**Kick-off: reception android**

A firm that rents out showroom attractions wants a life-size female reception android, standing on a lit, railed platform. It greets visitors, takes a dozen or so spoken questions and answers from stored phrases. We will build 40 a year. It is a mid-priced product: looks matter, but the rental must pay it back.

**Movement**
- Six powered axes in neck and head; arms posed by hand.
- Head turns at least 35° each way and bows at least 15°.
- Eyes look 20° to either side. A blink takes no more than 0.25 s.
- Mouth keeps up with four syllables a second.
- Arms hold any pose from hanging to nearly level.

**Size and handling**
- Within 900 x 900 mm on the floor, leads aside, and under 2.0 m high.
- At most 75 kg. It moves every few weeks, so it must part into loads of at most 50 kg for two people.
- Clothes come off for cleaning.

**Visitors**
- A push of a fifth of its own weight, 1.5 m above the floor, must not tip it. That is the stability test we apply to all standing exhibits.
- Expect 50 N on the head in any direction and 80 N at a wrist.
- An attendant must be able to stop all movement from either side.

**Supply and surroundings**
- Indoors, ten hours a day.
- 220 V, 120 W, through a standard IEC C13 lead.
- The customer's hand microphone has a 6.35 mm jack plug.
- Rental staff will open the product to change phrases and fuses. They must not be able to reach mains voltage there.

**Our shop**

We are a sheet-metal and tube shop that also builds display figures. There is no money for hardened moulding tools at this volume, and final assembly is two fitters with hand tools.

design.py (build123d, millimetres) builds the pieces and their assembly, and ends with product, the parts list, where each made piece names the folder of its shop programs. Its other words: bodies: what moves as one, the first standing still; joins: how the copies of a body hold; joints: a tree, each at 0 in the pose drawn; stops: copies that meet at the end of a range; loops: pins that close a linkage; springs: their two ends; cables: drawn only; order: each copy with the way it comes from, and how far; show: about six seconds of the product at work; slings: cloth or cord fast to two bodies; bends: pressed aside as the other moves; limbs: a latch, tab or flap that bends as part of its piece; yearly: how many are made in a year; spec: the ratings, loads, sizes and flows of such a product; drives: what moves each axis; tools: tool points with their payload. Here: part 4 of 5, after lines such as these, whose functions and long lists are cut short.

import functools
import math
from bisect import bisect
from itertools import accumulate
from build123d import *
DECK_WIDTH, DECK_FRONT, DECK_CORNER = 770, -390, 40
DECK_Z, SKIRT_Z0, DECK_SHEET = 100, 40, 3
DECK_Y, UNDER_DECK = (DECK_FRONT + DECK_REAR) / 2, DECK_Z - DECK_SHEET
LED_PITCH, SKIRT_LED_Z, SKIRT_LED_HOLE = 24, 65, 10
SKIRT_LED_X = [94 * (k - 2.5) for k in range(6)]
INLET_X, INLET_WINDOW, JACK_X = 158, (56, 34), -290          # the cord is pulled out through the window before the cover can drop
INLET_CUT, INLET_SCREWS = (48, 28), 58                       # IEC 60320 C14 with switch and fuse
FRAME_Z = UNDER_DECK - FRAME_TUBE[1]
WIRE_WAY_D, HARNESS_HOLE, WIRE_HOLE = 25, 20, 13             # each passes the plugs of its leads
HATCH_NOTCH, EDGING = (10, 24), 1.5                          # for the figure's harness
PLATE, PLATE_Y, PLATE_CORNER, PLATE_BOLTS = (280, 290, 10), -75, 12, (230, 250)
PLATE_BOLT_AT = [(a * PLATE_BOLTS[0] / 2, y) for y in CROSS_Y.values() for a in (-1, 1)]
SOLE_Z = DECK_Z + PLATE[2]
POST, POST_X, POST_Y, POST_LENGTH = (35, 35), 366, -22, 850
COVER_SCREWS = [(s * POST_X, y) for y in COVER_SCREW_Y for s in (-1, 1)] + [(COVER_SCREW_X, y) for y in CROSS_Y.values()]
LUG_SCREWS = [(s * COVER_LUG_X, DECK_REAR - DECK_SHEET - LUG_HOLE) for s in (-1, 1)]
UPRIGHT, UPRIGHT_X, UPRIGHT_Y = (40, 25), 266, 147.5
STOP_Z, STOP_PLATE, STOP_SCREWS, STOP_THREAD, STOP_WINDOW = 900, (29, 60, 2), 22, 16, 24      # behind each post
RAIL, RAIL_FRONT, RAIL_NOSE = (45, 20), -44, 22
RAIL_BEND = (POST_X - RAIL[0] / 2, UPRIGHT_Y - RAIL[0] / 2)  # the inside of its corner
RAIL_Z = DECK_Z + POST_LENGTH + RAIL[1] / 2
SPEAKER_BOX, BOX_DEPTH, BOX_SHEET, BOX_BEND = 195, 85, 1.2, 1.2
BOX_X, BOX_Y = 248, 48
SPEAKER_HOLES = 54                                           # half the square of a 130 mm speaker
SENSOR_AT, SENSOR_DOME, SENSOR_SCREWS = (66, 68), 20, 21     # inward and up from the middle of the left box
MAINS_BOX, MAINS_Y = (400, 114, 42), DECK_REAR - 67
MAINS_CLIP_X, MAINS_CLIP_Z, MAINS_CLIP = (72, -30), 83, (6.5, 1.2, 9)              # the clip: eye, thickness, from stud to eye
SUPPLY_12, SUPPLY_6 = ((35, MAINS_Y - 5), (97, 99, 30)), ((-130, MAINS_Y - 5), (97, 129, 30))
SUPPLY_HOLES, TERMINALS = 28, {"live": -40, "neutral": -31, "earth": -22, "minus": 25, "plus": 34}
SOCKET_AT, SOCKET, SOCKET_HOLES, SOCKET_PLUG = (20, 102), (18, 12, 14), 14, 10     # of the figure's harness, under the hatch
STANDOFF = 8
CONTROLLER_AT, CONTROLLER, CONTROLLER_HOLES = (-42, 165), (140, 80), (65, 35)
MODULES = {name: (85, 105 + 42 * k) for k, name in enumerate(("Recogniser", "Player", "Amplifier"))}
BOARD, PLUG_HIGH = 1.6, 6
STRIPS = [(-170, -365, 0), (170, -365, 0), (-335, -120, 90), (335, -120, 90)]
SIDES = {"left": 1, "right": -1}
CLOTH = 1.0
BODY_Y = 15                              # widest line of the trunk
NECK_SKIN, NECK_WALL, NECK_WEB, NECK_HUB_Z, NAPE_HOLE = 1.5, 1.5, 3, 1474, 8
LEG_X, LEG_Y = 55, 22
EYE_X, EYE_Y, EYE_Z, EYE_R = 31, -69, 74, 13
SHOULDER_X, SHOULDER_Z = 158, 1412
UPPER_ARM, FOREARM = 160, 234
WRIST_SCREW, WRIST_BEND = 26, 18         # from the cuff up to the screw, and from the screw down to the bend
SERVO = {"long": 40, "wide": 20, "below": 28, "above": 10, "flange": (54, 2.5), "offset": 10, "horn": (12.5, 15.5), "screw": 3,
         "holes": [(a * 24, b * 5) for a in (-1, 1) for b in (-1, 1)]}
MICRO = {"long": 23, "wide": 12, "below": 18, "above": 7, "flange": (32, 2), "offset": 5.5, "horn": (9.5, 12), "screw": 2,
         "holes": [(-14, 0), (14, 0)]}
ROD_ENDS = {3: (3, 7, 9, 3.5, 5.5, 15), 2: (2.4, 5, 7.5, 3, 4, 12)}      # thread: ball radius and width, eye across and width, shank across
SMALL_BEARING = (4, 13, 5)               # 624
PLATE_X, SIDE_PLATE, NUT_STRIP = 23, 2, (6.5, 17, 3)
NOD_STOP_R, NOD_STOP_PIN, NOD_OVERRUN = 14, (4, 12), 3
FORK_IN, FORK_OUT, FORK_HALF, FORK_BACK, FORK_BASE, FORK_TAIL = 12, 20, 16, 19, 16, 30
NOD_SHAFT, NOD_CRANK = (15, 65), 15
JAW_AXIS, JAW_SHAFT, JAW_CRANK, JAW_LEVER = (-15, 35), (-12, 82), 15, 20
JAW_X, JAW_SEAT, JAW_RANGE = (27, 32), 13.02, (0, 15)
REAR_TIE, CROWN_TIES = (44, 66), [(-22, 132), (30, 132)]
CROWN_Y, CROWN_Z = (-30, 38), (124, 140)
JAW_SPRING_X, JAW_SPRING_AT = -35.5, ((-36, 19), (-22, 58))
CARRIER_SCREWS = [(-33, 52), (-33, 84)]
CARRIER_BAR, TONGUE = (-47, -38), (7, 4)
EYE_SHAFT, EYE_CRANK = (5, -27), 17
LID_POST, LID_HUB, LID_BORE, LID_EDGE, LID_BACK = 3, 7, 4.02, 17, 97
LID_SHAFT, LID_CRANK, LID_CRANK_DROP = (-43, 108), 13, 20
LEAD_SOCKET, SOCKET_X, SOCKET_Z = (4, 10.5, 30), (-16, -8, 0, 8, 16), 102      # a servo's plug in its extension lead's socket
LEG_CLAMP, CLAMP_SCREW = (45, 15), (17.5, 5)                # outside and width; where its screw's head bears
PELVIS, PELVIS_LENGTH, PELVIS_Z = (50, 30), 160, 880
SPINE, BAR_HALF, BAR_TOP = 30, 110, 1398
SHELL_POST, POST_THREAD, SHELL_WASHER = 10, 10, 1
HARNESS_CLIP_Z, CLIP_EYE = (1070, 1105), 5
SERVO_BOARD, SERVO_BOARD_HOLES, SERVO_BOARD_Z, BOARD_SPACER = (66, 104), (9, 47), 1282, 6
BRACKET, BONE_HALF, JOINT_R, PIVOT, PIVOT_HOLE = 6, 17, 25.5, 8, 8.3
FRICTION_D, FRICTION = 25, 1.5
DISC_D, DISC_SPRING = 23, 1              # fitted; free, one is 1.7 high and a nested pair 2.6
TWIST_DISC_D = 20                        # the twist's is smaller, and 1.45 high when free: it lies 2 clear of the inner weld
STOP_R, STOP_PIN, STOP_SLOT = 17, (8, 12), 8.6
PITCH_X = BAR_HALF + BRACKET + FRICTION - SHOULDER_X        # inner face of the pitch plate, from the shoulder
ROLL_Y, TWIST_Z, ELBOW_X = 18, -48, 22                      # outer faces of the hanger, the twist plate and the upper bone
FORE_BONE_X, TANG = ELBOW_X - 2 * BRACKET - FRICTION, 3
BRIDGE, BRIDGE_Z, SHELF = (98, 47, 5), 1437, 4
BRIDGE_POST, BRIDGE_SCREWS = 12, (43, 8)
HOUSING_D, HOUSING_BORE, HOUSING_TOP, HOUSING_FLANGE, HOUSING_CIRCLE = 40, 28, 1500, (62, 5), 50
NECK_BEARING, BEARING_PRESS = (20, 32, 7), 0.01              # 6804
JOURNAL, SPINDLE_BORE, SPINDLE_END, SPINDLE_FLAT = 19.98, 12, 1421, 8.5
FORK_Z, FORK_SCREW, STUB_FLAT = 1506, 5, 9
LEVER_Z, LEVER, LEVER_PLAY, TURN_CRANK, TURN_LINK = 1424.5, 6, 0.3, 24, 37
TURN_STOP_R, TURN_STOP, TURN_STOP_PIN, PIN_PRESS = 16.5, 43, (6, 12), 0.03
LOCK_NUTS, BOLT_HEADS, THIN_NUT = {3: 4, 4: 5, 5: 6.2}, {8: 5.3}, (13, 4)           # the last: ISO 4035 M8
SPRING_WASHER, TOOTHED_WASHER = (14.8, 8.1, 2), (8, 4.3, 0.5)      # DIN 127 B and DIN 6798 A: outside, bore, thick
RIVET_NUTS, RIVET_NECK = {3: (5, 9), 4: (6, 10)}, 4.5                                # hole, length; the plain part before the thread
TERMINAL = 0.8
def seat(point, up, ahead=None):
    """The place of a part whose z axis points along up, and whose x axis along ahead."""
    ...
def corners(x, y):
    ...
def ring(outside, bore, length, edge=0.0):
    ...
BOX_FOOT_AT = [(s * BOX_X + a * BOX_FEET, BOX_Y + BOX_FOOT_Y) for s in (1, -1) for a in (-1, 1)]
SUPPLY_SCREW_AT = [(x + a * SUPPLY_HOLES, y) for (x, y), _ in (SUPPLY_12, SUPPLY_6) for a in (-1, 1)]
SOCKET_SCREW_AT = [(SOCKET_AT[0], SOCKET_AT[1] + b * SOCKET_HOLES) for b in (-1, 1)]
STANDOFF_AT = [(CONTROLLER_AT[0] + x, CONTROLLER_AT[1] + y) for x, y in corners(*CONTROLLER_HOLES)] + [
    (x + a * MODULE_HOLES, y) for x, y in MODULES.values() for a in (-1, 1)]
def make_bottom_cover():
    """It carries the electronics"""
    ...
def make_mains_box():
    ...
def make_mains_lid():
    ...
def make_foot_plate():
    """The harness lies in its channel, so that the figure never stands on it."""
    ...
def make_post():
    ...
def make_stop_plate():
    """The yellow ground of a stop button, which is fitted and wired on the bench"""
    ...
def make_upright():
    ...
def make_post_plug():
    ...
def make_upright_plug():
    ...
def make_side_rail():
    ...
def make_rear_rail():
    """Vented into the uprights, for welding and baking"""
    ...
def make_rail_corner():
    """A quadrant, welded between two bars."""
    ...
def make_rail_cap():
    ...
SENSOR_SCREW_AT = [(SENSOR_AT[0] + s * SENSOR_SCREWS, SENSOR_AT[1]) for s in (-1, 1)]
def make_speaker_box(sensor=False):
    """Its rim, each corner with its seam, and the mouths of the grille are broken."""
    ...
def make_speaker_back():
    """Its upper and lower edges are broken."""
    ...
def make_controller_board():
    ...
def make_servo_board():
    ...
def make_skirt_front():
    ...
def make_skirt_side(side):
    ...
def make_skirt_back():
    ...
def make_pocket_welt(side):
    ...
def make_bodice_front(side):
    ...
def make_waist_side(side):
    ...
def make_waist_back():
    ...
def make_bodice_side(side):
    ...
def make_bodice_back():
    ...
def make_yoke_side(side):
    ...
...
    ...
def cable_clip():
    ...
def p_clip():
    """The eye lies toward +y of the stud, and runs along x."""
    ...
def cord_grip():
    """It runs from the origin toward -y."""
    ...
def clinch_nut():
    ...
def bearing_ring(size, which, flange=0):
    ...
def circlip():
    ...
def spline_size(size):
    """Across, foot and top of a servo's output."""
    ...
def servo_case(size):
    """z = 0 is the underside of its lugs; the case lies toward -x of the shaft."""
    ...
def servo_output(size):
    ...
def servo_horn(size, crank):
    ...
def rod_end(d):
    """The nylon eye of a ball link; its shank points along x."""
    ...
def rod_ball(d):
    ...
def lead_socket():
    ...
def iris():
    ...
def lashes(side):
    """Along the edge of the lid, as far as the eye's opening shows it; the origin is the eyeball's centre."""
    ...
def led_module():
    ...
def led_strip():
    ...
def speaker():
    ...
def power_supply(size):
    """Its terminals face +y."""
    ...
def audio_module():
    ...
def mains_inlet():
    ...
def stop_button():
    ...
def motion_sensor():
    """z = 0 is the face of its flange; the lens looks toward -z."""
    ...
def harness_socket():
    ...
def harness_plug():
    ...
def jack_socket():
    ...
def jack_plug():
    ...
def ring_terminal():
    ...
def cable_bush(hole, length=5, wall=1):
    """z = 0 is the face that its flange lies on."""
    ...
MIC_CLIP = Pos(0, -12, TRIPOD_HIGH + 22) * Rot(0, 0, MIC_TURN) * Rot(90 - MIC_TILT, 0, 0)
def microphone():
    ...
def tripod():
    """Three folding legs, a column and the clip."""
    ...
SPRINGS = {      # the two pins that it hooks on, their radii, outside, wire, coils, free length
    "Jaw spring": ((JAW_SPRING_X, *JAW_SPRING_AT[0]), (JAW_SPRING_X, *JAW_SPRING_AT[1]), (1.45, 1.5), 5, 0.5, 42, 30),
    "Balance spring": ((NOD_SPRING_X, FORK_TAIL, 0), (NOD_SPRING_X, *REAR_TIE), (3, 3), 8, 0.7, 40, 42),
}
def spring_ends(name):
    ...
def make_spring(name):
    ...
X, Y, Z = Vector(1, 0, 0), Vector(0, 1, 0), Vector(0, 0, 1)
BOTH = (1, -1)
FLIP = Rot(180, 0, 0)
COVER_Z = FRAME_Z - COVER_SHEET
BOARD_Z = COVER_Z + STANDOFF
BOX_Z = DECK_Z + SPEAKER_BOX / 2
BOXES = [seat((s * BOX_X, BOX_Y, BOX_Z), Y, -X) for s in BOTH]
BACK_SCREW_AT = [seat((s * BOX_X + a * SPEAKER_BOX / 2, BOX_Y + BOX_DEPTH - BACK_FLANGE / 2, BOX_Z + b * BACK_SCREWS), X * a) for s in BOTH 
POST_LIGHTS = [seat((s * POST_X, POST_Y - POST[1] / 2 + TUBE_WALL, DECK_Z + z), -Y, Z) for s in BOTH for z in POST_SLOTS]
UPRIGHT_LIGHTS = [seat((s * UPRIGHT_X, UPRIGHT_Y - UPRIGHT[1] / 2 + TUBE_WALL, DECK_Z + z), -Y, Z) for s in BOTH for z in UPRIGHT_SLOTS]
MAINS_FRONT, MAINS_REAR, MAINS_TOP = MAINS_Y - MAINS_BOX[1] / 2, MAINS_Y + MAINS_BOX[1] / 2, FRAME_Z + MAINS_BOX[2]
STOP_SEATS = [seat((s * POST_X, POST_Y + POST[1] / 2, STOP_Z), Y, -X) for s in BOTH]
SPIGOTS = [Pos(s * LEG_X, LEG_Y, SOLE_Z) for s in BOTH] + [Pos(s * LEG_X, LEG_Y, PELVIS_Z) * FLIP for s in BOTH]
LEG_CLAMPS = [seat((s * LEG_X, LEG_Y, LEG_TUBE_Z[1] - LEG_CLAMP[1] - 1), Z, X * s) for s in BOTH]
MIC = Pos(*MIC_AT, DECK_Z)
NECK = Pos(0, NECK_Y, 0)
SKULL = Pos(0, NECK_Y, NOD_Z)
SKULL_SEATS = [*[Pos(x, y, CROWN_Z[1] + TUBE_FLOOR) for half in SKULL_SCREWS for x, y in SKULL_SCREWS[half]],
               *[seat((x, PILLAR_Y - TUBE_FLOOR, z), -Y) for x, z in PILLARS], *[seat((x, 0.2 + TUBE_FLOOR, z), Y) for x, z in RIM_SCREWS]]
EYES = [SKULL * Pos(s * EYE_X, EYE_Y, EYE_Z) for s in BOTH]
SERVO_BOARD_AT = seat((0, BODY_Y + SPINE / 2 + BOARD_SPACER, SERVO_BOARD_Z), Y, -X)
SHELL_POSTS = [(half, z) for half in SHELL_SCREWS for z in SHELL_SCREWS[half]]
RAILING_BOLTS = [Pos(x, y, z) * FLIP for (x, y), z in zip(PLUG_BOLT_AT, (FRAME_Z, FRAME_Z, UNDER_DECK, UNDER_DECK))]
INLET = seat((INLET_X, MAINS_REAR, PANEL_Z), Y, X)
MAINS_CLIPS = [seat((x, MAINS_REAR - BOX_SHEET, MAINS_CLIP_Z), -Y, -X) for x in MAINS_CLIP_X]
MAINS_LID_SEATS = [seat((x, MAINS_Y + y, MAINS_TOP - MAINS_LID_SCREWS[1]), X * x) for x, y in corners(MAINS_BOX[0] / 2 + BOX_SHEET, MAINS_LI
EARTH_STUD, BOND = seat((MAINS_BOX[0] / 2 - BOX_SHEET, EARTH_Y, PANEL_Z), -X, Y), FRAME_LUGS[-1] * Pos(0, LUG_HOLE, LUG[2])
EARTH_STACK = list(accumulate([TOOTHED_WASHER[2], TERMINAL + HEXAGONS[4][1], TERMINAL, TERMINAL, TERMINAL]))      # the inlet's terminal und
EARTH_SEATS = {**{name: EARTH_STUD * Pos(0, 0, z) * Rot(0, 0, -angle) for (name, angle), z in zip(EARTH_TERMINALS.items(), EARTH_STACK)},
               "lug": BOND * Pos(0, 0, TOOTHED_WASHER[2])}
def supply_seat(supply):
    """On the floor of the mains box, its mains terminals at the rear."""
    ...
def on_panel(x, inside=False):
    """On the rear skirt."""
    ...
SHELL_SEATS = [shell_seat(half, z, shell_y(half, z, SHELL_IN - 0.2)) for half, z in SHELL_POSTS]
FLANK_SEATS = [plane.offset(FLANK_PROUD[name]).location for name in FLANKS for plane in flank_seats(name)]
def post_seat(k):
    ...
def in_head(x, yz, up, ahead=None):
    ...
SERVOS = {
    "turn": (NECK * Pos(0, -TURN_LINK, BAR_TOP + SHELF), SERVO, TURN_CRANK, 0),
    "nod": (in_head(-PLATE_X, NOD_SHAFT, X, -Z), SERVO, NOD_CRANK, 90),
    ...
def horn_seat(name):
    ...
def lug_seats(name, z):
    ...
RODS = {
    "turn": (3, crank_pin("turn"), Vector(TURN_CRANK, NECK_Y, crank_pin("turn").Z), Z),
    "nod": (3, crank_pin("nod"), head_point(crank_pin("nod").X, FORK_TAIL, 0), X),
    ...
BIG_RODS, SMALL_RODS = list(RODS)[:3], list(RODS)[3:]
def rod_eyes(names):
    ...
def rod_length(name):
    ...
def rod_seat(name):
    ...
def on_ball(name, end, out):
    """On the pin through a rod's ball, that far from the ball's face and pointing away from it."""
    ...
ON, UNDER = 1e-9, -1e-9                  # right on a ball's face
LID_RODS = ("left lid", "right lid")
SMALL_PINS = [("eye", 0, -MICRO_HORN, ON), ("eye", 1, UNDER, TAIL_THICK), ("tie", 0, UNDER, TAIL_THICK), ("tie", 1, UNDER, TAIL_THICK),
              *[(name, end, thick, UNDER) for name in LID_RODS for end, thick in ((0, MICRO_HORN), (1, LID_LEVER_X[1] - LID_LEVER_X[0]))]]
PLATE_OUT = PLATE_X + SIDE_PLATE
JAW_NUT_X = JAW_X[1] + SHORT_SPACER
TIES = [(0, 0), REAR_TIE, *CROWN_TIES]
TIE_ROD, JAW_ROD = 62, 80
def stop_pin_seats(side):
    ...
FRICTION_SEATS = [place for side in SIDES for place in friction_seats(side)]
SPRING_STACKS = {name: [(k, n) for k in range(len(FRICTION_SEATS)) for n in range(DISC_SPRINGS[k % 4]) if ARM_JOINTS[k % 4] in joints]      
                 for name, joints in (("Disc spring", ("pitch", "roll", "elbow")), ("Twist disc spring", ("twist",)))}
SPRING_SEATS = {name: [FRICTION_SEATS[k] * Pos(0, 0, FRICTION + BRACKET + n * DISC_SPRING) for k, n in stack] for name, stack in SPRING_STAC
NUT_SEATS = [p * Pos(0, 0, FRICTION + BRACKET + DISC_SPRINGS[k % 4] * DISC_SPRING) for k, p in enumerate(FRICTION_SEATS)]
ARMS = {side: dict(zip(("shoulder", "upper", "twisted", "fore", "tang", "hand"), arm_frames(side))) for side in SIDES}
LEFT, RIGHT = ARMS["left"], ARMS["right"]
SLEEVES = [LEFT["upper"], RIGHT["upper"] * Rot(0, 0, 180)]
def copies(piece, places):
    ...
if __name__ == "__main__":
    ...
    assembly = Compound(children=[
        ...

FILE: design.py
        *copies(led_module(), [seat((x, DECK_FRONT + DECK_SHEET, SKIRT_LED_Z), -Y, X) for x in SKIRT_LED_X] + POST_LIGHTS),  # White light
        *copies(led_module(), UPRIGHT_LIGHTS),  # Blue light
        on_panel(JACK_X) * jack_socket(),  # Microphone socket-1
        on_panel(JACK_X, True) * hex_nut(10, size=(16, 5)),  # Socket nut-1
        on_panel(JACK_X) * jack_plug(),  # Jack plug-1
        # Mains
        Pos(0, MAINS_Y, FRAME_Z) * make_mains_box(),  # Mains box-1
        Pos(0, MAINS_Y, MAINS_TOP + BOX_SHEET) * FLIP * make_mains_lid(),  # Mains lid-1
        *copies(tapping_screw(2.9, 6.5), MAINS_LID_SEATS),  # Mains lid screw
        INLET * mains_inlet(),  # Mains inlet-1
        *copies(button_screw(3, 10), [INLET * Pos(s * INLET_SCREWS / 2, 0, 3) for s in BOTH]),  # Inlet screw
        *copies(hex_nut(3, lock=True), [INLET * Pos(s * INLET_SCREWS / 2, 0, -BOX_SHEET) * FLIP * Rot(0, 0, 30) for s in BOTH]),  # Inlet nut
        *copies(dowel(3, 10), [p * Pos(0, 0, -BOX_SHEET) for p in MAINS_CLIPS]),  # Clip stud
        *copies(p_clip(), MAINS_CLIPS),  # Mains clip
        *copies(hex_nut(3, lock=True), [p * Pos(0, 0, 2 * MAINS_CLIP[1]) for p in MAINS_CLIPS]),  # Clip nut
        EARTH_STUD * Pos(0, 0, -BOX_SHEET) * FLIP * cap_screw(4, 16),  # Earth screw-1
        *copies(ring(*TOOTHED_WASHER), [EARTH_STUD, BOND]),  # Earth washer
        *copies(ring_terminal(), EARTH_SEATS.values()),  # Earth terminal
        EARTH_STUD * Pos(0, 0, EARTH_STACK[0] + TERMINAL) * hex_nut(4),  # Earth first nut-1
        EARTH_STUD * Pos(0, 0, EARTH_STACK[-1]) * hex_nut(4, lock=True),  # Earth nut-1
        EARTH_SEATS["lug"] * Pos(0, 0, TERMINAL) * button_screw(4, 10),  # Bond screw-1
        supply_seat(SUPPLY_12) * power_supply(SUPPLY_12[1]),  # Light supply-1
        supply_seat(SUPPLY_6) * power_supply(SUPPLY_6[1]),  # Servo supply-1
        *copies(button_screw(3, 8), [Pos(x, y, COVER_Z) * FLIP for x, y in SUPPLY_SCREW_AT]),  # Supply screw
        # Electronics
        Pos(0, 0, COVER_Z) * make_bottom_cover(),  # Bottom cover-1
        *copies(rivet_nut(4), [Pos(x, y, FRAME_Z) * FLIP for x, y in COVER_SCREWS]),  # Cover nut
        *copies(button_screw(4, 12), [Pos(x, y, COVER_Z) * FLIP for x, y in COVER_SCREWS + LUG_SCREWS]),  # Cover screw
        seat((*SOCKET_AT, FRAME_Z), Z, Y) * harness_socket(),  # Harness socket-1
        seat((*SOCKET_AT, FRAME_Z + SOCKET[2]), Z, Y) * harness_plug(),  # Harness plug-1
        *copies(button_screw(3, 6), [Pos(x, y, COVER_Z) * FLIP for x, y in SOCKET_SCREW_AT]),  # Socket screw
        *copies(ring(4.2, 3, STANDOFF), [Pos(x, y, COVER_Z) for x, y in STANDOFF_AT]),  # Standoff
        Pos(*CONTROLLER_AT, BOARD_Z) * make_controller_board(),  # Controller board-1
        Pos(*MODULES["Recogniser"], BOARD_Z) * audio_module(),  # Recogniser-1
        Pos(*MODULES["Player"], BOARD_Z) * audio_module(),  # Player-1
        Pos(*MODULES["Amplifier"], BOARD_Z) * audio_module(),  # Amplifier-1
        *copies(button_screw(3, 6), [Pos(x, y, BOARD_Z + BOARD) for x, y in STANDOFF_AT]),  # Board screw
        *copies(led_strip(), [Pos(x, y, COVER_Z) * Rot(0, 0, turn) for x, y, turn in STRIPS]),  # Floor light
        # Railing
        *copies(make_post(), [Pos(s * POST_X, POST_Y, DECK_Z) for s in BOTH]),  # Post
        *copies(make_upright(), [Pos(s * UPRIGHT_X, UPRIGHT_Y, DECK_Z) for s in BOTH]),  # Upright
        *copies(make_post_plug(), [seat((s * POST_X, POST_Y, DECK_Z), Z, Y) for s in BOTH]),  # Post plug
        *copies(make_upright_plug(), [Pos(s * UPRIGHT_X, UPRIGHT_Y, DECK_Z) for s in BOTH]),  # Upright plug
        *copies(make_side_rail(), [seat((s * POST_X, RAIL_FRONT, RAIL_Z), Y, X * s) for s in BOTH]),  # Side rail
        seat((-RAIL_BEND[0], UPRIGHT_Y, RAIL_Z), X, Y) * make_rear_rail(),  # Rear rail-1
        *copies(make_rail_corner(), [Pos(s * RAIL_BEND[0], RAIL_BEND[1], RAIL_Z) * Rot(0, 0, 45 - 45 * s) for s in BOTH]),  # Rail corner
        *copies(make_rail_cap(), [seat((s * POST_X, RAIL_FRONT, RAIL_Z), -Y, X) for s in BOTH]),  # Rail cap
        *copies(make_stop_plate(), STOP_SEATS),  # Stop plate
        *copies(stop_button(), [p * Pos(0, 0, STOP_PLATE[2]) for p in STOP_SEATS]),  # Stop button
        *copies(hex_nut(STOP_THREAD, size=(19, 4)), [p * FLIP for p in STOP_SEATS]),  # Stop button nut
        *copies(tapping_screw(2.9, 9.5), [p * Pos(0, s * STOP_SCREWS, STOP_PLATE[2]) for p in STOP_SEATS for s in BOTH]),  # Stop plate screw
        *copies(hex_bolt(8, 65), [p * Pos(0, 0, SPRING_WASHER[2]) for p in RAILING_BOLTS[:2]]),  # Post bolt
        *copies(ring(*SPRING_WASHER), RAILING_BOLTS),  # Spring washer M8
        *copies(hex_bolt(8, 20), [p * Pos(0, 0, SPRING_WASHER[2]) for p in RAILING_BOLTS[2:]]),  # Upright bolt
        # Speakers and microphone
        BOXES[0] * make_speaker_box(sensor=True),  # Speaker box with sensor-1
        BOXES[1] * make_speaker_box(),  # Speaker box-1
        BOXES[0] * Pos(*SENSOR_AT, BOX_SHEET) * motion_sensor(),  # Motion sensor-1
        *copies(tapping_screw(2.9, 6.5), [BOXES[0] * Pos(x, y) * FLIP for x, y in SENSOR_SCREW_AT]),  # Sensor screw
        *copies(make_speaker_back(), [seat((s * BOX_X, BOX_Y + BOX_DEPTH, BOX_Z), -Y, X) for s in BOTH]),  # Speaker back
        *copies(speaker(), [box * Pos(0, 0, BOX_SHEET) for box in BOXES]),  # Speaker
        *copies(dowel(4, 10), [box * Pos(x, y) for box in BOXES for x, y in corners(SPEAKER_HOLES, SPEAKER_HOLES)]),  # Speaker stud
        *copies(hex_nut(4, lock=True), [box * Pos(x, y, BOX_SHEET + 1.5) for box in BOXES for x, y in corners(SPEAKER_HOLES, SPEAKER_HOLES)]),  # Speaker nut
        *copies(tapping_screw(2.9, 6.5), BACK_SCREW_AT),  # Back screw
        *copies(clinch_nut(), [Pos(x, y, DECK_Z + BOX_SHEET) for x, y in BOX_FOOT_AT]),  # Box nut
        *copies(cap_screw(5, 10), [Pos(x, y, UNDER_DECK) * FLIP for x, y in BOX_FOOT_AT]),  # Box screw
        MIC * tripod(),  # Tripod-1
        MIC * MIC_CLIP * microphone(),  # Microphone-1
        # Legs and body frame
        Pos(0, PLATE_Y, DECK_Z) * make_foot_plate(),  # Foot plate-1
        Pos(LEG_X, PLATE_Y + PLATE[1] / 2, DECK_Z) * cord_grip(),  # Cord grip-1
        *copies(sunk_screw(8, 30), [Pos(x, y, SOLE_Z) for x, y in PLATE_BOLT_AT]),  # Plate bolt
        *copies(make_spigot(), SPIGOTS),  # Spigot
        *copies(make_leg_tube(), [seat((s * LEG_X, LEG_Y, LEG_TUBE_Z[0]), Z, X * s) for s in BOTH]),  # Leg tube
        *copies(clamp_collar(), LEG_CLAMPS),  # Leg clamp
        *copies(cap_screw(6, 16), [place * seat((*CLAMP_SCREW, LEG_CLAMP[1] / 2), Y) for place in LEG_CLAMPS]),  # Leg screw
        make_boot("left"),  # Left boot-1
        make_boot("right"),  # Right boot-1
        make_boot_sole("left"),  # Left sole-1
        make_boot_sole("right"),  # Right sole-1
        make_leg("left"),  # Left leg-1
        make_leg("right"),  # Right leg-1
        seat((0, LEG_Y, PELVIS_Z + PELVIS[1] / 2), X, Y) * make_pelvis(),  # Pelvis-1
        Pos(0, BODY_Y, SPINE_Z[0]) * make_spine(),  # Spine-1
        seat((0, BODY_Y, BAR_TOP - SPINE / 2), X, Y) * make_shoulder_bar(),  # Shoulder bar-1
        *copies(make_end_plate(), [seat((x, BODY_Y, SHOULDER_Z), X, Y) for x in (BAR_HALF, -BAR_HALF - BRACKET)]),  # End plate
        post_seat(0) * make_shell_post(*SHELL_POSTS[0]),  # Belly post-1
        post_seat(1) * make_shell_post(*SHELL_POSTS[1]),  # Waist post-1
        post_seat(2) * make_shell_post(*SHELL_POSTS[2]),  # Chest post-1
        post_seat(3) * make_shell_post(*SHELL_POSTS[3]),  # Seat post-1
        post_seat(4) * make_shell_post(*SHELL_POSTS[4]),  # Hip post-1
        post_seat(5) * make_shell_post(*SHELL_POSTS[5]),  # Loin post-1
        post_seat(6) * make_shell_post(*SHELL_POSTS[6]),  # Back post-1
        make_hip_shell("front"),  # Front hip shell-1
        make_hip_shell("back"),  # Back hip shell-1
        make_chest_shell("front"),  # Chest shell-1
        make_chest_shell("back"),  # Back hatch-1
        make_flank_strip("Hip shell", "left"),  # Left hip strip-1
        make_flank_strip("Hip shell", "right"),  # Right hip strip-1
        make_flank_strip("Chest shell", "left"),  # Left chest strip-1
        make_flank_strip("Chest shell", "right"),  # Right chest strip-1
        make_waist_strip(),  # Waist strip-1
        *copies(tapping_screw(2.9, 9.5), FLANK_SEATS),  # Flank screw
        *copies(ring(9, 4.2, SHELL_WASHER), SHELL_SEATS),  # Shell washer
        *copies(button_screw(4, 10), [p * Pos(0, 0, SHELL_WASHER) for p in SHELL_SEATS]),  # Shell screw
        *copies(cable_clip(), [seat((SPINE / 2, BODY_Y, z), X, Y) for z in HARNESS_CLIP_Z]),  # Harness clip
        SERVO_BOARD_AT * make_servo_board(),  # Servo board-1
        *copies(ring(6, 3.2, BOARD_SPACER), [SERVO_BOARD_AT * Pos(x, y, -BOARD_SPACER) for x, y in corners(*SERVO_BOARD_HOLES)]),  # Board spacer
        *copies(rivet_nut(3), [SERVO_BOARD_AT * Pos(x, y, -BOARD_SPACER) for x, y in corners(*SERVO_BOARD_HOLES)]),  # Servo board nut
        *copies(cap_screw(3, 16), [SERVO_BOARD_AT * Pos(x, y, BOARD) for x, y in corners(*SERVO_BOARD_HOLES)]),  # Servo board screw
        # Neck
        *copies(make_bridge_post(), [Pos(s * BRIDGE_SCREWS[0], BODY_Y, BAR_TOP) for s in BOTH]),  # Bridge post
        NECK * Pos(0, 0, BRIDGE_Z - BRIDGE[2]) * make_neck_bridge(),  # Neck bridge-1
        *copies(cap_screw(5, 12), [NECK * Pos(x, y, BRIDGE_Z) for x, y in BRIDGE_SCREW_AT]),  # Bridge screw
        NECK * Pos(0, -TURN_LINK, BAR_TOP) * make_servo_shelf(),  # Servo shelf-1
        NECK * Pos(0, 0, BRIDGE_Z) * make_neck_housing(),  # Neck housing-1
        *copies(cap_screw(5, 10), [NECK * Pos(x, y, BRIDGE_Z + HOUSING_FLANGE[1]) for x, y in HOUSING_SCREW_AT]),  # Housing screw
        *copies(bearing_ring(NECK_BEARING, "outer"), [NECK * Pos(0, 0, z) for z in (BRIDGE_Z + HOUSING_SHOULDER, HOUSING_TOP - NECK_BEARING[2])]),  # Neck bearing
        *copies(bearing_ring(NECK_BEARING, "inner"), [NECK * Pos(0, 0, z) for z in (BRIDGE_Z + HOUSING_SHOULDER, HOUSING_TOP - NECK_BEARING[2])]),  # Neck bearing inner
        NECK * Pos(0, 0, BRIDGE_Z + HOUSING_SHOULDER + NECK_BEARING[2]) * make_spacer("Bearing spacer"),  # Bearing spacer-1
        NECK * Pos(0, 0, FORK_Z) * make_spindle(),  # Spindle-1
        NECK * Pos(0, 0, LEVER_Z + LEVER) * make_spacer("Lever spacer"),  # Lever spacer-1
        NECK * Pos(0, 0, LEVER_Z) * make_turn_lever(),  # Turn lever-1
        NECK * Pos(TURN_STOP_R, 0, LEVER_Z) * dowel(*TURN_STOP_PIN),  # Turn stop pin-1
        NECK * seat((0, SPINDLE_FLAT + 6, LEVER_Z + LEVER / 2), Y) * set_screw(3, 6),  # Lever set screw-1
        *copies(cable_bush(SPINDLE_BORE), [NECK * Pos(0, 0, SPINDLE_END), NECK * Pos(0, 0, FORK_Z + SPINDLE_PILOT[1]) * FLIP]),  # Spindle bush
        NECK * Pos(0, 0, LEVER_Z - CIRCLIP) * Rot(0, 0, 90) * circlip(),  # Circlip-1
        SKULL * make_fork(),  # Fork-1
        *copies(dowel(*NOD_STOP_PIN), [in_head(s * (PLATE_OUT + 0.5 - NOD_STOP_PIN[1]), (0, -NOD_STOP_R), X * s) for s in BOTH]),  # Nod stop pin
        NECK * seat((0, STUB_FLAT + 10, FORK_Z + FORK_BASE / 2), Y) * set_screw(FORK_SCREW, 10),  # Fork screw-1
        *copies(bearing_ring(SMALL_BEARING, "outer", 15), [in_head(s * (FORK_OUT + 1 - SMALL_BEARING[2]), (0, 0), X * s) for s in BOTH]),  # Nod bearing
        *copies(bearing_ring(SMALL_BEARING, "inner"), [in_head(s * (FORK_OUT + 1 - SMALL_BEARING[2]), (0, 0), X * s) for s in BOTH]),  # Nod bearing inner
        make_neck_shell(),  # Neck shell-1
        NECK * seat((0, HOUSING_D / 2 + NECK_WEB, HUB_SCREW_Z), Y) * button_screw(3, 6),  # Neck shell screw-1
        make_neck_skin(),  # Neck skin-1
        # Servos and rods
        SERVOS["turn"][0] * servo_case(SERVO),  # Turn servo-1
        SERVOS["turn"][0] * servo_output(SERVO),  # Turn servo output-1
        SERVOS["nod"][0] * servo_case(SERVO),  # Nod servo-1
        SERVOS["nod"][0] * servo_output(SERVO),  # Nod servo output-1
        SERVOS["jaw"][0] * servo_case(SERVO),  # Jaw servo-1
        SERVOS["jaw"][0] * servo_output(SERVO),  # Jaw servo output-1
        *copies(servo_case(MICRO), [SERVOS[name][0] for name in ("eye", *LID_RODS)]),  # Micro servo
        *copies(servo_output(MICRO), [SERVOS[name][0] for name in ("eye", *LID_RODS)]),  # Micro servo output
        horn_seat("turn") * servo_horn(SERVO, TURN_CRANK),  # Long horn-1
        *copies(servo_horn(SERVO, NOD_CRANK), map(horn_seat, ("nod", "jaw"))),  # Short horn
        horn_seat("eye") * servo_horn(MICRO, EYE_CRANK),  # Eye horn-1
        *copies(servo_horn(MICRO, LID_CRANK), map(horn_seat, LID_RODS)),  # Lid horn
        *copies(button_screw(3, 6), [SERVOS[name][0] * Pos(0, 0, SERVO["horn"][1]) for name in BIG_RODS]),  # Horn screw
        *copies(cap_screw(2, 6), [SERVOS[name][0] * Pos(0, 0, MICRO["horn"][1]) for name in ("eye", *LID_RODS)]),  # Micro horn screw
        *copies(cap_screw(3, 8), lug_seats("turn", SERVO["flange"][1]) + [p * FLIP for p in lug_seats("nod", -SIDE_PLATE)] + lug_seats("jaw", SERVO["flange"][1] + SIDE_PLATE)),  # Servo screw
        *copies(make_nut_strip(), [p * Pos(0, SERVO["holes"][1][1], 0) for p in lug_seats("nod", SERVO["flange"][1])[::2] + lug_seats("jaw", -NUT_STRIP[2])[::2]]),  # Nut strip
        *copies(tapping_screw(2.2, 6.5), lug_seats("eye", MICRO["flange"][1])),  # Eye servo screw
        *copies(tapping_screw(2.2, 6.5), [p * FLIP for name in LID_RODS for p in lug_seats(name, 0)]),  # Lid servo screw
        *copies(rod_end(3), rod_eyes(BIG_RODS)),  # Rod end
        *copies(rod_ball(3), rod_eyes(BIG_RODS)),  # Rod end ball
        *copies(rod_end(2), rod_eyes(SMALL_RODS)),  # Small rod end
        *copies(rod_ball(2), rod_eyes(SMALL_RODS)),  # Small rod end ball
        *copies(hex_nut(3), [eye * seat((ROD_ENDS[3][5], 0, 0), X, Y) for eye in rod_eyes(BIG_RODS)]),  # Rod nut
        *copies(hex_nut(2), [eye * seat((ROD_ENDS[2][5], 0, 0), X, Y) for eye in rod_eyes(SMALL_RODS)]),  # Small rod nut
        rod_seat("turn") * threaded_rod(3, rod_length("turn")),  # Turn rod-1
        rod_seat("nod") * threaded_rod(3, rod_length("nod")),  # Nod rod-1
        rod_seat("jaw") * threaded_rod(3, rod_length("jaw")),  # Jaw rod-1
        rod_seat("eye") * threaded_rod(2, rod_length("eye")),  # Eye rod-1

        rod_seat("tie") * threaded_rod(2, rod_length("tie")),  # Eye tie rod-1
        *copies(threaded_rod(2, rod_length("left lid")), map(rod_seat, LID_RODS)),  # Lid rod
        *copies(cap_screw(3, 10), [on_ball(name, 0, ON) for name in BIG_RODS]),  # Crank screw
        on_ball("turn", 1, UNDER) * cap_screw(3, 12),  # Lever screw-1
        in_head(-FORK_IN, (FORK_TAIL, 0), X) * make_spacer("Rod spacer"),  # Rod spacer-1
        in_head(FORK_IN, (FORK_TAIL, 0), -X) * make_spacer("Tail spacer"),  # Tail spacer-1
        in_head(-FORK_OUT, (FORK_TAIL, 0), -X) * cap_screw(3, 45),  # Tail screw-1
        in_head(FORK_OUT, (FORK_TAIL, 0), X) * hex_nut(3, lock=True),  # Tail nut-1
        on_ball("jaw", 1, ON) * tapping_screw(2.9, 16),  # Jaw pin-1
        *copies(cap_screw(2, 10), [on_ball(name, end, head) for name, end, head, _ in SMALL_PINS]),  # Ball screw M2
        *copies(hex_nut(2), [on_ball(name, end, nut) for name, end, _, nut in SMALL_PINS]),  # Ball nut M2
        # Head
        in_head(PLATE_X, (0, 0), X, Y) * make_side_plate("left"),  # Left side plate-1
        in_head(-PLATE_OUT, (0, 0), X, Y) * make_side_plate("right"),  # Right side plate-1
        *copies(make_spacer("Long spacer"), [in_head(-PLATE_X, at, X) for at in (REAR_TIE, JAW_AXIS)]),  # Long spacer
        in_head(-SPACERS["Axle spacer"][2] / 2, (0, 0), X) * make_spacer("Axle spacer"),  # Axle spacer-1
        *copies(make_spacer("Short spacer"), [in_head(s * x, at, X * s) for x, at in ((FORK_OUT + 1, (0, 0)), (PLATE_OUT, JAW_AXIS), (JAW_X[1], JAW_AXIS)) for s in BOTH]),  # Short spacer
        *copies(threaded_rod(4, TIE_ROD), [in_head(TIE_ROD / 2, at, X) for at in TIES]),  # Tie rod
        in_head(JAW_ROD / 2, JAW_AXIS, X) * threaded_rod(4, JAW_ROD),  # Jaw axle-1
        *copies(hex_nut(4, lock=True), [in_head(s * x, at, X * s) for x, at in (*[(PLATE_OUT, at) for at in TIES], (JAW_NUT_X, JAW_AXIS)) for s in BOTH]),  # Tie nut
        SKULL * make_crown_block(),  # Crown block-1
        *copies(lead_socket(), [SKULL * Pos(x, CROWN_Y[1], SOCKET_Z) for x in SOCKET_X]),  # Lead socket
        SKULL * make_jaw(),  # Jaw-1
        *copies(bearing_ring(SMALL_BEARING, "outer"), [in_head(s * JAW_X[0], JAW_AXIS, X * s) for s in BOTH]),  # Jaw bearing
        *copies(bearing_ring(SMALL_BEARING, "inner"), [in_head(s * JAW_X[0], JAW_AXIS, X * s) for s in BOTH]),  # Jaw bearing inner
        in_head(-JAW_NUT_X - 5, JAW_SPRING_AT[0], -X) * tapping_screw(2.9, 16),  # Jaw spring pin-1
        in_head(-JAW_NUT_X - 5, JAW_SPRING_AT[1], -X) * cap_screw(3, 20),  # Jaw spring anchor-1
        *copies(hex_nut(3), [in_head(-PLATE_OUT, JAW_SPRING_AT[1], -X), in_head(-PLATE_X, JAW_SPRING_AT[1], X)]),  # Anchor nut
        SKULL * seat(spring_ends("Jaw spring")[0], spring_ends("Jaw spring")[1] - spring_ends("Jaw spring")[0]) * make_spring("Jaw spring"),  # Jaw spring-1
        SKULL * seat(spring_ends("Balance spring")[0], spring_ends("Balance spring")[1] - spring_ends("Balance spring")[0]) * make_spring("Balance spring"),  # Balance spring-1
        SKULL * make_eye_carrier(),  # Eye carrier-1
        *copies(tapping_screw(2.9, 9.5), [in_head(s * PLATE_OUT, at, X * s) for s in BOTH for at in CARRIER_SCREWS]),  # Carrier screw
        *copies(make_eyeball(), EYES),  # Eyeball
        *copies(iris(), EYES),  # Iris
        *copies(dowel(2, 20), [eye * Pos(0, 0, -8) for eye in EYES]),  # Eye pin
        SKULL * make_lid_post(),  # Lid post-1
        SKULL * seat((0, CARRIER_BAR[1], EYE_Z + 1.5), Y) * tapping_screw(2.2, 16),  # Lid post screw-1
        EYES[0] * make_lid("left"),  # Left lid-1
        EYES[1] * make_lid("right"),  # Right lid-1
        *copies(make_spacer("Lid bush"), [in_head(s * LID_POST, (EYE_Y, EYE_Z), X * s) for s in BOTH]),  # Lid bush
        *copies(ring(5, 2.2, 0.3), [in_head(s * (LID_POST + LID_HUB), (EYE_Y, EYE_Z), X * s) for s in BOTH]),  # Lid washer
        in_head(LID_POST + LID_HUB + 0.3, (EYE_Y, EYE_Z), X) * cap_screw(2, 25),  # Lid screw-1
        in_head(-LID_POST - LID_HUB - 0.3, (EYE_Y, EYE_Z), -X) * hex_nut(2),  # Lid nut-1
        SKULL * make_skull("front"),  # Skull-1
        SKULL * make_skull("back"),  # Skull cap-1
        *copies(tapping_screw(2.9, 16), [SKULL * place for place in SKULL_SEATS]),  # Skull screw
        SKULL * make_face_skin(),  # Face skin-1
        EYES[0] * lashes("left"),  # Left lashes-1
        EYES[1] * lashes("right"),  # Right lashes-1
        SKULL * make_wig(),  # Wig-1
        # Arms
        *copies(make_pitch_plate(), [ARMS[side]["shoulder"] * seat((s * PITCH_X, 0, 0), X * s, Y) for side, s in SIDES.items()]),  # Pitch plate
        *copies(make_roll_plate(), [ARMS[side]["shoulder"] * seat((0, ROLL_Y + FRICTION, 0), Y, X * -s) for side, s in SIDES.items()]),  # Roll plate
        *copies(make_hanger(), [LEFT["upper"] * seat((0, ROLL_Y, 0), -Y, -Z), RIGHT["upper"] * seat((0, ROLL_Y - BRACKET, 0), Y, -Z)]),  # Hanger
        *copies(make_twist_plate(), [arm["upper"] * seat((0, 0, TWIST_Z), Z, Y) for arm in ARMS.values()]),  # Twist plate
        *copies(make_twist_cheek(), [arm["twisted"] * seat((0, 0, TWIST_Z - FRICTION), -Z, X) for arm in ARMS.values()]),  # Twist cheek
        *copies(make_upper_bone(), [arm["twisted"] * seat((ELBOW_X - BRACKET, 0, -UPPER_ARM), X, Z) for arm in ARMS.values()]),  # Upper bone
        *copies(make_fore_bone(), [arm["fore"] * seat((FORE_BONE_X + BRACKET, 0, 0), -X, -Z) for arm in ARMS.values()]),  # Forearm bone
        *copies(ring(FRICTION_D, 8.4, FRICTION), FRICTION_SEATS),  # Friction washer
        *copies(hex_bolt(8, 25), [p * Pos(0, 0, -BRACKET) * FLIP for p in FRICTION_SEATS]),  # Joint bolt
        *copies(ring(DISC_D, 8.2, DISC_SPRING), SPRING_SEATS["Disc spring"]),  # Disc spring
        *copies(ring(TWIST_DISC_D, 8.2, DISC_SPRING), SPRING_SEATS["Twist disc spring"]),  # Twist disc spring
        *copies(hex_nut(PIVOT, size=THIN_NUT), NUT_SEATS),  # Joint nut
        *copies(hex_nut(PIVOT, size=THIN_NUT), [p * Pos(0, 0, THIN_NUT[1]) for p in NUT_SEATS]),  # Jam nut
        *copies(dowel(*STOP_PIN), [p for side in SIDES for p in stop_pin_seats(side)]),  # Stop pin
        LEFT["upper"] * make_upper_pad("left"),  # Left arm pad-1
        RIGHT["upper"] * make_upper_pad("right"),  # Right arm pad-1
        *copies(make_elbow_pad(), [arm["twisted"] * Pos(0, 0, -UPPER_ARM) for arm in ARMS.values()]),  # Elbow pad
        *copies(make_fore_pad(), [arm["fore"] for arm in ARMS.values()]),  # Forearm pad
        LEFT["tang"] * Pos(0, 0, -TANG / 2) * make_hand_wire("left"),  # Left hand wire-1
        RIGHT["tang"] * Pos(0, 0, -TANG / 2) * make_hand_wire("right"),  # Right hand wire-1
        LEFT["hand"] * make_hand("left"),  # Left hand-1
        RIGHT["hand"] * make_hand("right"),  # Right hand-1
        *copies(make_spacer("Wrist spacer"), [arm["fore"] * seat((TANG / 2, 0, WRIST_SCREW - FOREARM), X) for arm in ARMS.values()]),  # Wrist spacer
        *copies(cap_screw(5, 25), [arm["fore"] * seat((FORE_BONE_X + BRACKET, 0, WRIST_SCREW - FOREARM), X) for arm in ARMS.values()]),  # Wrist screw
        *copies(hex_nut(5, lock=True), [arm["fore"] * seat((-TANG / 2, 0, WRIST_SCREW - FOREARM), -X) for arm in ARMS.values()]),  # Wrist nut
        # Dress
        make_skirt_front(),  # Dress front-1
        make_skirt_side("left"),  # Left dress side-1
        make_skirt_side("right"),  # Right dress side-1
        make_skirt_back(),  # Dress back-1
        make_pocket_welt("left"),  # Left pocket welt-1
        make_pocket_welt("right"),  # Right pocket welt-1
        make_bodice_front("left"),  # Left bodice front-1
        make_bodice_front("right"),  # Right bodice front-1
        make_waist_side("left"),  # Left waist side-1
        make_waist_side("right"),  # Right waist side-1
        make_waist_back(),  # Waist back-1
        make_bodice_side("left"),  # Left bodice side-1
        make_bodice_side("right"),  # Right bodice side-1
        make_bodice_back(),  # Bodice back-1
        make_yoke_front("left"),  # Left yoke front-1
        make_yoke_front("right"),  # Right yoke front-1
        make_yoke_side("left"),  # Left yoke side-1
        make_yoke_side("right"),  # Right yoke side-1
        make_yoke_back(),  # Yoke back-1
        *copies(make_collar_flap(), [collar_plane(1).location, collar_plane(-1).location * Pos(0, 0, -CLOTH)]),  # Collar flap
        make_collar_band(),  # Collar band-1
        make_zip(),  # Zip-1
        make_skirt_zip(),  # Skirt zip-1
        *copies(make_upper_sleeve("top"), SLEEVES),  # Top sleeve
        *copies(make_upper_sleeve("under"), SLEEVES),  # Under sleeve
        LEFT["fore"] * make_fore_sleeve("left", "outer"),  # Left outer sleeve-1
        LEFT["fore"] * make_fore_sleeve("left", "inner"),  # Left inner sleeve-1
        RIGHT["fore"] * make_fore_sleeve("right", "outer"),  # Right outer sleeve-1
        RIGHT["fore"] * make_fore_sleeve("right", "inner"),  # Right inner sleeve-1
    ])


# ---------------------------------------------------------------- The product

SILVER, GLOSS_BLACK = "#b4b8bf paint", "#101014 paint"
SILVER_CLOTH, RED_CLOTH, FLESH = "#d2d5dc plastic", "#b3121a plastic", "#e3b49f plastic"
IVORY, BLACK, FOAM = "#f1efe8 plastic", "black plastic", "#e8dcae plastic"
STEEL, STRONG_STEEL, ALUMINIUM = "mild steel S235", "structural steel S355", "aluminium 6061-T6"


def made(material, finish, *names, **more):
    return {name: {"folder": name.lower().replace(" ", "_"), "material": material, "finish": finish, **more} for name in names}


def standard(size, *names):
    return {name: {"bought": size} for name in names}


def unit(what, material, finish, grams, *threads):
    return {"bought": what, "material": material, "finish": finish, "grams": grams, **({"threads": list(threads)} if threads else {})}


def thread(male, d, pitch, start, end):
    return {"male": male, "d": d, "pitch": pitch, "from": list(start), "to": list(end)}


def both(name):
    return [f"Left {name}", f"Right {name}"]


def no(name, *numbers):
    """Copies by their numbers."""
    return [f"{name}-{k}" for k in numbers]


def upto(name, last, first=1):
    return no(name, *range(first, last + 1))


def ones(*names):
    return [f"{name}-1" for name in names]


def joined(how, these, those):
    """Copy to copy, or many copies to one."""
    these, those = ([v] if isinstance(v, str) else v for v in (these, those))
    count = max(len(these), len(those))
    return [[these[k * len(these) // count], those[k * len(those) // count], how] for k in range(count)]


def xyz(vector):
    return [round(v, 4) for v in vector]


def turned_by(place, *way):
    return (Rot(*place.orientation) * Pos(*way)).position


def put(names, way=None, travel=20):
    return {"put": [names] if isinstance(names, str) else names, **({"from": xyz(way), "travel": travel} if way is not None else {})}


def in_turn(names, way, travel):
    return [put(name, way, travel) for name in names]


def opposed(names, way, travel):
    """Odd copies come from one side, even ones from the other."""
    return [put(names[0::2], way, travel), put(names[1::2], -way, travel)]


def group(name, *steps):
    return {"group": name, "steps": list(steps)}


def servo_pieces(name, what, size, grams):
    top = spline_size(size)[2]
    return {name: unit(what, "PA6", BLACK, grams),
            f"{name} output": unit(what, "brass C360", "brass", 1.5 if size is SERVO else 0.8, thread(False, size["screw"], PITCH[size["screw"]], (0, 0, top), (0, 0, top - 5.5)))}


def horn_piece(crank):
    low, high = SERVO["horn"]
    return unit(f"aluminium servo horn 25T, {crank} mm", ALUMINIUM, "aluminium", 3, thread(False, 3, 0.5, (crank, 0, high), (crank, 0, low)))


def rod_end_pieces(name, d):
    across, length = ROD_ENDS[d][2], ROD_ENDS[d][5]
    return {name: unit(f"ball link M{d}", "PA6", BLACK, d / 4, thread(False, d, PITCH[d], (length, 0, 0), (across / 2 + 1, 0, 0))),
            f"{name} ball": unit(f"ball link M{d}", "brass C360", "brass", d / 4)}


def supply_piece(what, grams):
    return unit(what, "aluminium 5052-H32", "aluminium", grams, *[thread(False, 3, 0.5, (0, y, 0), (0, y, 5)) for y in (-SUPPLY_HOLES, SUPPLY_HOLES)])


PITCH = {2: 0.4, 3: 0.5, 4: 0.7}
POST_NAMES = ["Belly post", "Waist post", "Chest post", "Seat post", "Hip post", "Loin post", "Back post"]
# Pitch, roll, twist and elbow: the plate that holds the bolt, the one that turns on it, the one with the pin, the one with the slot
JOINT_PLATES = [("End plate", "Pitch plate", "Pitch plate", "End plate"), ("Roll plate", "Hanger", "Roll plate", "Hanger"),
                ("Twist plate", "Twist cheek", "Twist cheek", "Twist plate"), ("Upper bone", "Forearm bone", "Forearm bone", "Upper bone")]
PIECES = {
    **made(STEEL, SILVER, "Deck", "Front skirt", "Rear skirt", "Side tube", "Front cross tube", "Rear cross tube", "Crush tube", "Foot pad",
           "Plate boss", "Hatch ledge", "Post", "Upright", "Post plug", "Upright plug", "Side rail", "Rear rail", "Rail corner"),
    **made("steel DC01", SILVER, "Speaker box", "Speaker box with sensor", "Speaker back"),
    **made("steel DC01", "yellow paint", "Stop plate"),
    **made("galvanised steel DX51D", "zinc steel", "Bottom cover"),
    **made(STEEL, GLOSS_BLACK, "Foot plate", "Deck hatch", "Pelvis", "Spine", "Shoulder bar", "Bridge post", "Servo shelf", *POST_NAMES),
    **made(STRONG_STEEL, GLOSS_BLACK, "Spigot", "Leg tube", "End plate"),
    **made(STRONG_STEEL, "zinc steel", "Pitch plate", "Roll plate", "Hanger", "Twist plate", "Twist cheek", "Upper bone", "Forearm bone"),
    **made(STEEL, "zinc steel", "Neck bridge", "Turn lever", "Nut strip", *both("hand wire")),
    **made(ALUMINIUM, "aluminium", "Neck housing", "Spindle", "Fork", *both("side plate"), *[name for name in SPACERS if name != "Lid bush"]),
    **made("brass C360", "brass", "Lid bush"),
    **made("spring steel", "steel", *SPRINGS),
    **made("PA12", SILVER, "Rail cap"),
    **made("PA12", IVORY, "Crown block", "Jaw", "Eye carrier", "Lid post", "Neck shell", *both("hip strip"), *both("chest strip"), "Waist strip"),
    **made("resin", IVORY, "Skull", "Skull cap", "Eyeball"),
    **made("resin", FLESH, *both("lid")),
    **made("ABS", IVORY, "Front hip shell", "Back hip shell", "Chest shell", "Back hatch"),
    **made("PVC", FLESH, *both("leg")),
    **made("silicone", FLESH, "Face skin", "Neck skin", *both("hand")),      # skin grade, Shore 00-30
    **made("foam", FOAM, *both("arm pad"), "Elbow pad", "Forearm pad"),
    **made("fabric", SILVER_CLOTH, "Dress front", *both("dress side"), "Dress back", *both("bodice front"), *both("waist side"), "Waist back",
           *both("bodice side"), "Bodice back"),
    **made("fabric", RED_CLOTH, *both("yoke front"), *both("yoke side"), "Yoke back", "Collar flap", "Collar band", "Top sleeve", "Under sleeve",
           *both("outer sleeve"), *both("inner sleeve")),
    **made("FR4", "green plastic", "Controller board", "Servo board"),
    **made("galvanised steel DX51D", "zinc steel", "Mains box", "Mains lid"),
    **made(STEEL, SILVER, "Frame lug"),
    **made("fabric", SILVER_CLOTH, *both("pocket welt")),

    # Medium thread lock holds the joint bolts in their plates, and every screw and plain nut of neck, head and legs that runs in metal.
    **standard("ISO4762 M2x6", "Micro horn screw"), **standard("ISO4762 M2x10", "Ball screw M2"), **standard("ISO4762 M2x25", "Lid screw"),
    **standard("ISO4762 M3x8", "Servo screw"), **standard("ISO4762 M3x10", "Crank screw"),
    **standard("ISO4762 M3x12", "Lever screw"), **standard("ISO4762 M3x16", "Servo board screw"), **standard("ISO4026 M3x6", "Lever set screw"),
    **standard("ISO4762 M3x20", "Jaw spring anchor"), **standard("ISO4762 M3x45", "Tail screw"), **standard("ISO4762 M4x16", "Earth screw"),
    **standard("ISO4762 M5x10", "Box screw", "Housing screw"), **standard("ISO4762 M5x12", "Bridge screw"), **standard("ISO4762 M5x25", "Wrist screw"),
    **standard("ISO4026 M5x10", "Fork screw"),
    **standard("ISO7380 M3x8", "Supply screw"), **standard("ISO7380 M3x10", "Inlet screw"), **standard("STUD M3x10", "Clip stud"),
    **standard("ISO7380 M3x6", "Socket screw", "Board screw", "Horn screw", "Neck shell screw"), **standard("ISO7380 M4x12", "Cover screw"),
    **standard("ISO7380 M4x10", "Shell screw", "Bond screw"), **standard("ISO4762 M6x16", "Leg screw"),
    **standard("ISO4017 M8x20", "Upright bolt"), **standard("ISO4017 M8x25", "Joint bolt"), **standard("ISO4017 M8x65", "Post bolt"),
    "Plate bolt": {"bought": "ISO10642 M8x30", "finish": "blackened steel"}, "Hatch screw": {"bought": "ISO10642 M4x8", "finish": "blackened steel"},
    **standard("TAPPING 2.2x6.5", "Eye servo screw", "Lid servo screw"), **standard("TAPPING 2.2x16", "Lid post screw"), **standard("TAPPING 2.9x6.5", "Back screw", "Sensor screw", "Mains lid screw"),
    **standard("TAPPING 2.9x9.5", "Carrier screw", "Stop plate screw", "Flank screw"), **standard("TAPPING 2.9x16", "Skull screw", "Jaw spring pin", "Jaw pin"),
    **standard("ISO4032 M2", "Ball nut M2", "Lid nut", "Small rod nut"),
    **standard("ISO4032 M3", "Anchor nut", "Rod nut"), **standard("ISO4032 M4", "Earth first nut"), **standard("ISO10511 M3", "Tail nut", "Inlet nut", "Clip nut"),
    **standard("ISO10511 M4", "Earth nut", "Speaker nut", "Tie nut"), **standard("ISO7040 M5", "Wrist nut"), **standard("ISO4035 M8", "Joint nut", "Jam nut"),
    **standard("ISO4035 M10", "Foot nut"), **standard("ISO4035 M10x0.75", "Socket nut"), **standard("ISO7089 M2", "Lid washer"),
    "Speaker stud": {"bought": "STUD M4x10", "finish": SILVER},      # its flush head is coated with the box
    **standard("ISO2338 2x20", "Eye pin"), **standard("CLINCH M5", "Box nut"), **standard(f"STANDOFF M3x{STANDOFF}", "Standoff"),
    **standard(f"ROD M4x{TIE_ROD}", "Tie rod"), **standard(f"ROD M4x{JAW_ROD}", "Jaw axle"),
    **{name: {"bought": f"ROD M{RODS[rod][0]}x{rod_length(rod)}"} for name, rod in (
        ("Turn rod", "turn"), ("Nod rod", "nod"), ("Jaw rod", "jaw"), ("Eye rod", "eye"), ("Eye tie rod", "tie"), ("Lid rod", "left lid"))},
    **standard("BEARING 6804", "Neck bearing", "Neck bearing inner"), **standard("BEARING 624", "Jaw bearing", "Jaw bearing inner"),
    "Nod bearing": unit("flanged ball bearing F624-2Z", "bearing steel 100Cr6", "steel", 2.5),
    "Nod bearing inner": unit("flanged ball bearing F624-2Z", "bearing steel 100Cr6", "steel", 1),
    "Circlip": {**unit("circlip DIN 471 20 x 1.2", "spring steel", "blackened steel", 1.3), "flexible": True},
    "Leg clamp": unit("slit clamping collar 25 x 45 x 15", "steel C45", "blackened steel", 115,
                      thread(False, 6, 1, *[(CLAMP_SCREW[0], y, LEG_CLAMP[1] / 2) for y in (-1, -14)])),
    **{name: unit("hardened dowel pin ISO 8734 {} x {}".format(*size), "bearing steel 100Cr6", "steel", grams)
       for name, size, grams in (("Stop pin", STOP_PIN, 4.7), ("Turn stop pin", TURN_STOP_PIN, 2.6), ("Nod stop pin", NOD_STOP_PIN, 1.2))},
    **{name: unit(f"blind rivet nut M{d}, thin head", "cold-heading steel C10C", "zinc steel", 0.3 * d, thread(False, d, PITCH[d], (0, 0, -RIVET_NECK), (0, 0, -RIVET_NUTS[d][1])))
       for name, d in (("Servo board nut", 3), ("Cover nut", 4))},
    "Spring washer M8": unit("spring washer DIN 127 B8", "spring steel", "zinc steel", 1.6),
    "Earth washer": unit("serrated washer DIN 6798 A4.3", "spring steel", "zinc steel", 0.1),
    "Shell washer": unit("rubber washer 9 x 4.2 x 1", "rubber", "black rubber", 0.1),
    "Harness clip": unit("self-adhesive cable clip 5 mm", "PA6", BLACK, 0.8),
    "Mains clip": unit(f"nylon P-clip {MAINS_CLIP[0]} mm", "PA6", BLACK, 0.7),
    "Cord grip": unit("slit rubber cord grip for a 5 mm lead", "rubber", "black rubber", 0.8),
    "Hatch grommet": unit(f"open rubber grommet for a {HATCH_NOTCH[0]} mm slot in {DECK_SHEET} mm sheet", "rubber", "black rubber", 0.8),
    "Disc spring": unit("disc spring washer DIN 2093 23 x 8.2 x 0.9", "spring steel", "blackened steel", 2.5),
    "Twist disc spring": unit("disc spring washer DIN 2093 20 x 8.2 x 0.9", "spring steel", "blackened steel", 1.8),
    "Friction washer": unit("fibre friction washer 25 x 8.4 x 1.5", "phenolic laminate", "#7a3b22 plastic", 0.9),
    "Board spacer": unit("nylon spacer 6 x 3.2 x 6", "PA6", IVORY, 0.2),
    "Levelling foot": unit("levelling foot M10 x 40, base 30", "steel C45", BLACK, 45, thread(True, 10, 1.5, (0, 0, 20), (0, 0, 56))),
    "Cable bush": unit("cable bush for a 25 mm hole", "PA6", BLACK, 4),
    "Snap bush": unit(f"cable bush for a {WIRE_HOLE} mm hole", "PA6", BLACK, 0.4),
    "Harness bush": unit(f"cable bush for a {HARNESS_HOLE} mm hole", "PA6", BLACK, 0.7),
    "Spindle bush": unit("cable bush for a 12 mm hole", "PA6", BLACK, 0.4),
    "Harness socket": unit("keyed chassis socket, 3 poles 10 A", "PA6", IVORY, 5, *[thread(False, 3, 0.5, (x, 0, 0), (x, 0, 5)) for x in (-SOCKET_HOLES, SOCKET_HOLES)]),
    "Harness plug": unit("keyed latching plug, 3 poles 10 A", "PA6", IVORY, 4),
    "Motion sensor": unit("PIR motion sensor 5 V 0.01 W, lens 20 mm", "HDPE", "white plastic", 8),
    "Lead socket": unit("socket of a servo extension lead, 500 long, 3 A, keyed", "PA6", BLACK, 1.5),
    "White light": unit("LED module 12 V 0.72 W, three white lamps", "ABS", "white plastic", 6),
    "Blue light": unit("LED module 12 V 0.72 W, three blue lamps", "ABS", "#2440ff plastic", 6),
    "Floor light": unit("LED strip 12 V 1.5 W, cool white, 300 long", "PC", "white plastic", 7),
    "Mains inlet": unit("mains inlet IEC C14 250 V 10 A with switch and fuse T2A", "PA6", BLACK, 32),
    "Stop button": unit("latching emergency stop button 16 mm, short body, 1 NC, 24 V 1 A", "PA6", "red plastic", 14, thread(True, STOP_THREAD, 1, (0, 0, 0), (0, 0, -9))),
    "Stop button nut": unit("panel nut M16 x 1", "PA6", BLACK, 1, thread(False, STOP_THREAD, 1, (0, 0, 0), (0, 0, 4))),
    "Microphone socket": unit("panel jack socket 6.35 mm, mono", "brass C360", "chrome", 10, thread(True, 10, 0.75, (0, 0, 0), (0, 0, -9))),
    "Jack plug": unit("jack plug 6.35 mm, mono", "zinc", BLACK, 18),
    "Earth terminal": unit("ring terminal M4, 1.5 mm2", "copper", "zinc steel", 1),
    "Light supply": supply_piece("enclosed power supply 220 V to 12 V 5 A 60 W", 260),
    "Servo supply": supply_piece("enclosed power supply 220 V to 6 V 10 A 60 W", 340),
    "Recogniser": unit("offline speech recognition module 5 V 0.4 W, UART", "FR4", "#14305c plastic", 14),
    "Player": unit("MP3 player module 5 V 0.5 W, UART", "FR4", "#14305c plastic", 14),
    "Amplifier": unit("class D amplifier module 12 V 2 x 10 W", "FR4", "#14305c plastic", 22),
    "Speaker": unit("loudspeaker 130 mm 8 ohm 15 W", "steel DC01", BLACK, 520),
    "Tripod": unit("desktop microphone tripod with clip", "ABS", BLACK, 130),
    "Microphone": unit("dynamic hand microphone with XLR plug", "zinc", "#9a9ca3 paint", 290),
    **servo_pieces("Turn servo", "standard servo 6 V 2.0 N m 2.0 A, metal gears", SERVO, 60),
    **servo_pieces("Nod servo", "standard servo 6 V 2.0 N m 2.0 A, metal gears", SERVO, 60),
    **servo_pieces("Jaw servo", "standard servo 6 V 1.1 N m 1.4 A, metal gears", SERVO, 55),
    **servo_pieces("Micro servo", "micro servo 6 V 0.22 N m 0.6 A, metal gears", MICRO, 14),
    "Long horn": horn_piece(TURN_CRANK), "Short horn": horn_piece(NOD_CRANK),
    "Eye horn": unit(f"micro servo horn, {EYE_CRANK} mm", "PA6", BLACK, 0.5), "Lid horn": unit(f"micro servo horn, {LID_CRANK} mm", "PA6", BLACK, 0.4),
    **rod_end_pieces("Rod end", 3), **rod_end_pieces("Small rod end", 2),
    "Iris": unit("doll's eye lens 14 mm, dark brown", "acrylic", "#24150f plastic", 0.4),
    **{name: unit(f"false eyelashes, {name.split()[0].lower()}", "fabric", BLACK, 0.1) for name in both("lashes")},
    "Wig": unit("long black wig with a fringe", "fabric", "#15100f plastic", 220),
    "Zip": unit("open-end metal zip no. 5, 350 long", "fabric", "steel", 16),
    "Skirt zip": unit("open-end concealed zip no. 3, 300 long", "fabric", SILVER_CLOTH, 5),
    **{f"{side} {part}": unit(f"lady's boot size 35, {side.lower()}", material, finish, grams) for side in ("Left", "Right")
       for part, material, finish, grams in (("boot", "leather", "#b9bbc0 plastic", 260), ("sole", "rubber", "black rubber", 130))},
}


def rod_parts(name):
    """The eyes, the balls, the rod itself and its lock nuts."""
    kind, names = ("Rod", BIG_RODS) if name in BIG_RODS else ("Small rod", SMALL_RODS)
    k = 2 * names.index(name)
    rod = {"tie": "Eye tie rod-1", "left lid": "Lid rod-1", "right lid": "Lid rod-2"}.get(name, f"{name.capitalize()} rod-1")
    return no(f"{kind} end", k + 1, k + 2), no(f"{kind} end ball", k + 1, k + 2), rod, no(f"{kind} nut", k + 1, k + 2)


def ball(name, end):
    """A rod's ball, with the screw and nut of a small one."""
    pins = [k + 1 for k, pin in enumerate(SMALL_PINS) if pin[:2] == (name, end)]
    return [rod_parts(name)[1][end], *no("Ball screw M2", *pins), *no("Ball nut M2", *pins)]


def friction_parts(side, j):
    """Bolt, friction washer, nut, stop pin, jam nut and disc springs of an arm's joint."""
    k = 4 * (side == "right") + j
    return [*[f"{name}-{k + 1}" for name in ("Joint bolt", "Friction washer", "Joint nut", "Stop pin", "Jam nut")],
            *[f"{name}-{n}" for name, stack in SPRING_STACKS.items() for n, (joint, _) in enumerate(stack, 1) if joint == k]]


def joint_plates(side, j):
    return [f"{name}-{1 + (side == 'right')}" for name in JOINT_PLATES[j]]


def link_plates(side, j):
    """The link that joint j turns: a welded pair of plates, or the forearm bone."""
    return [joint_plates(side, j)[1], *(joint_plates(side, j + 1)[:1] if j < 3 else ())]


def link_pins(side, j):
    return [n for n in range(4) if joint_plates(side, n)[2] in link_plates(side, j)]
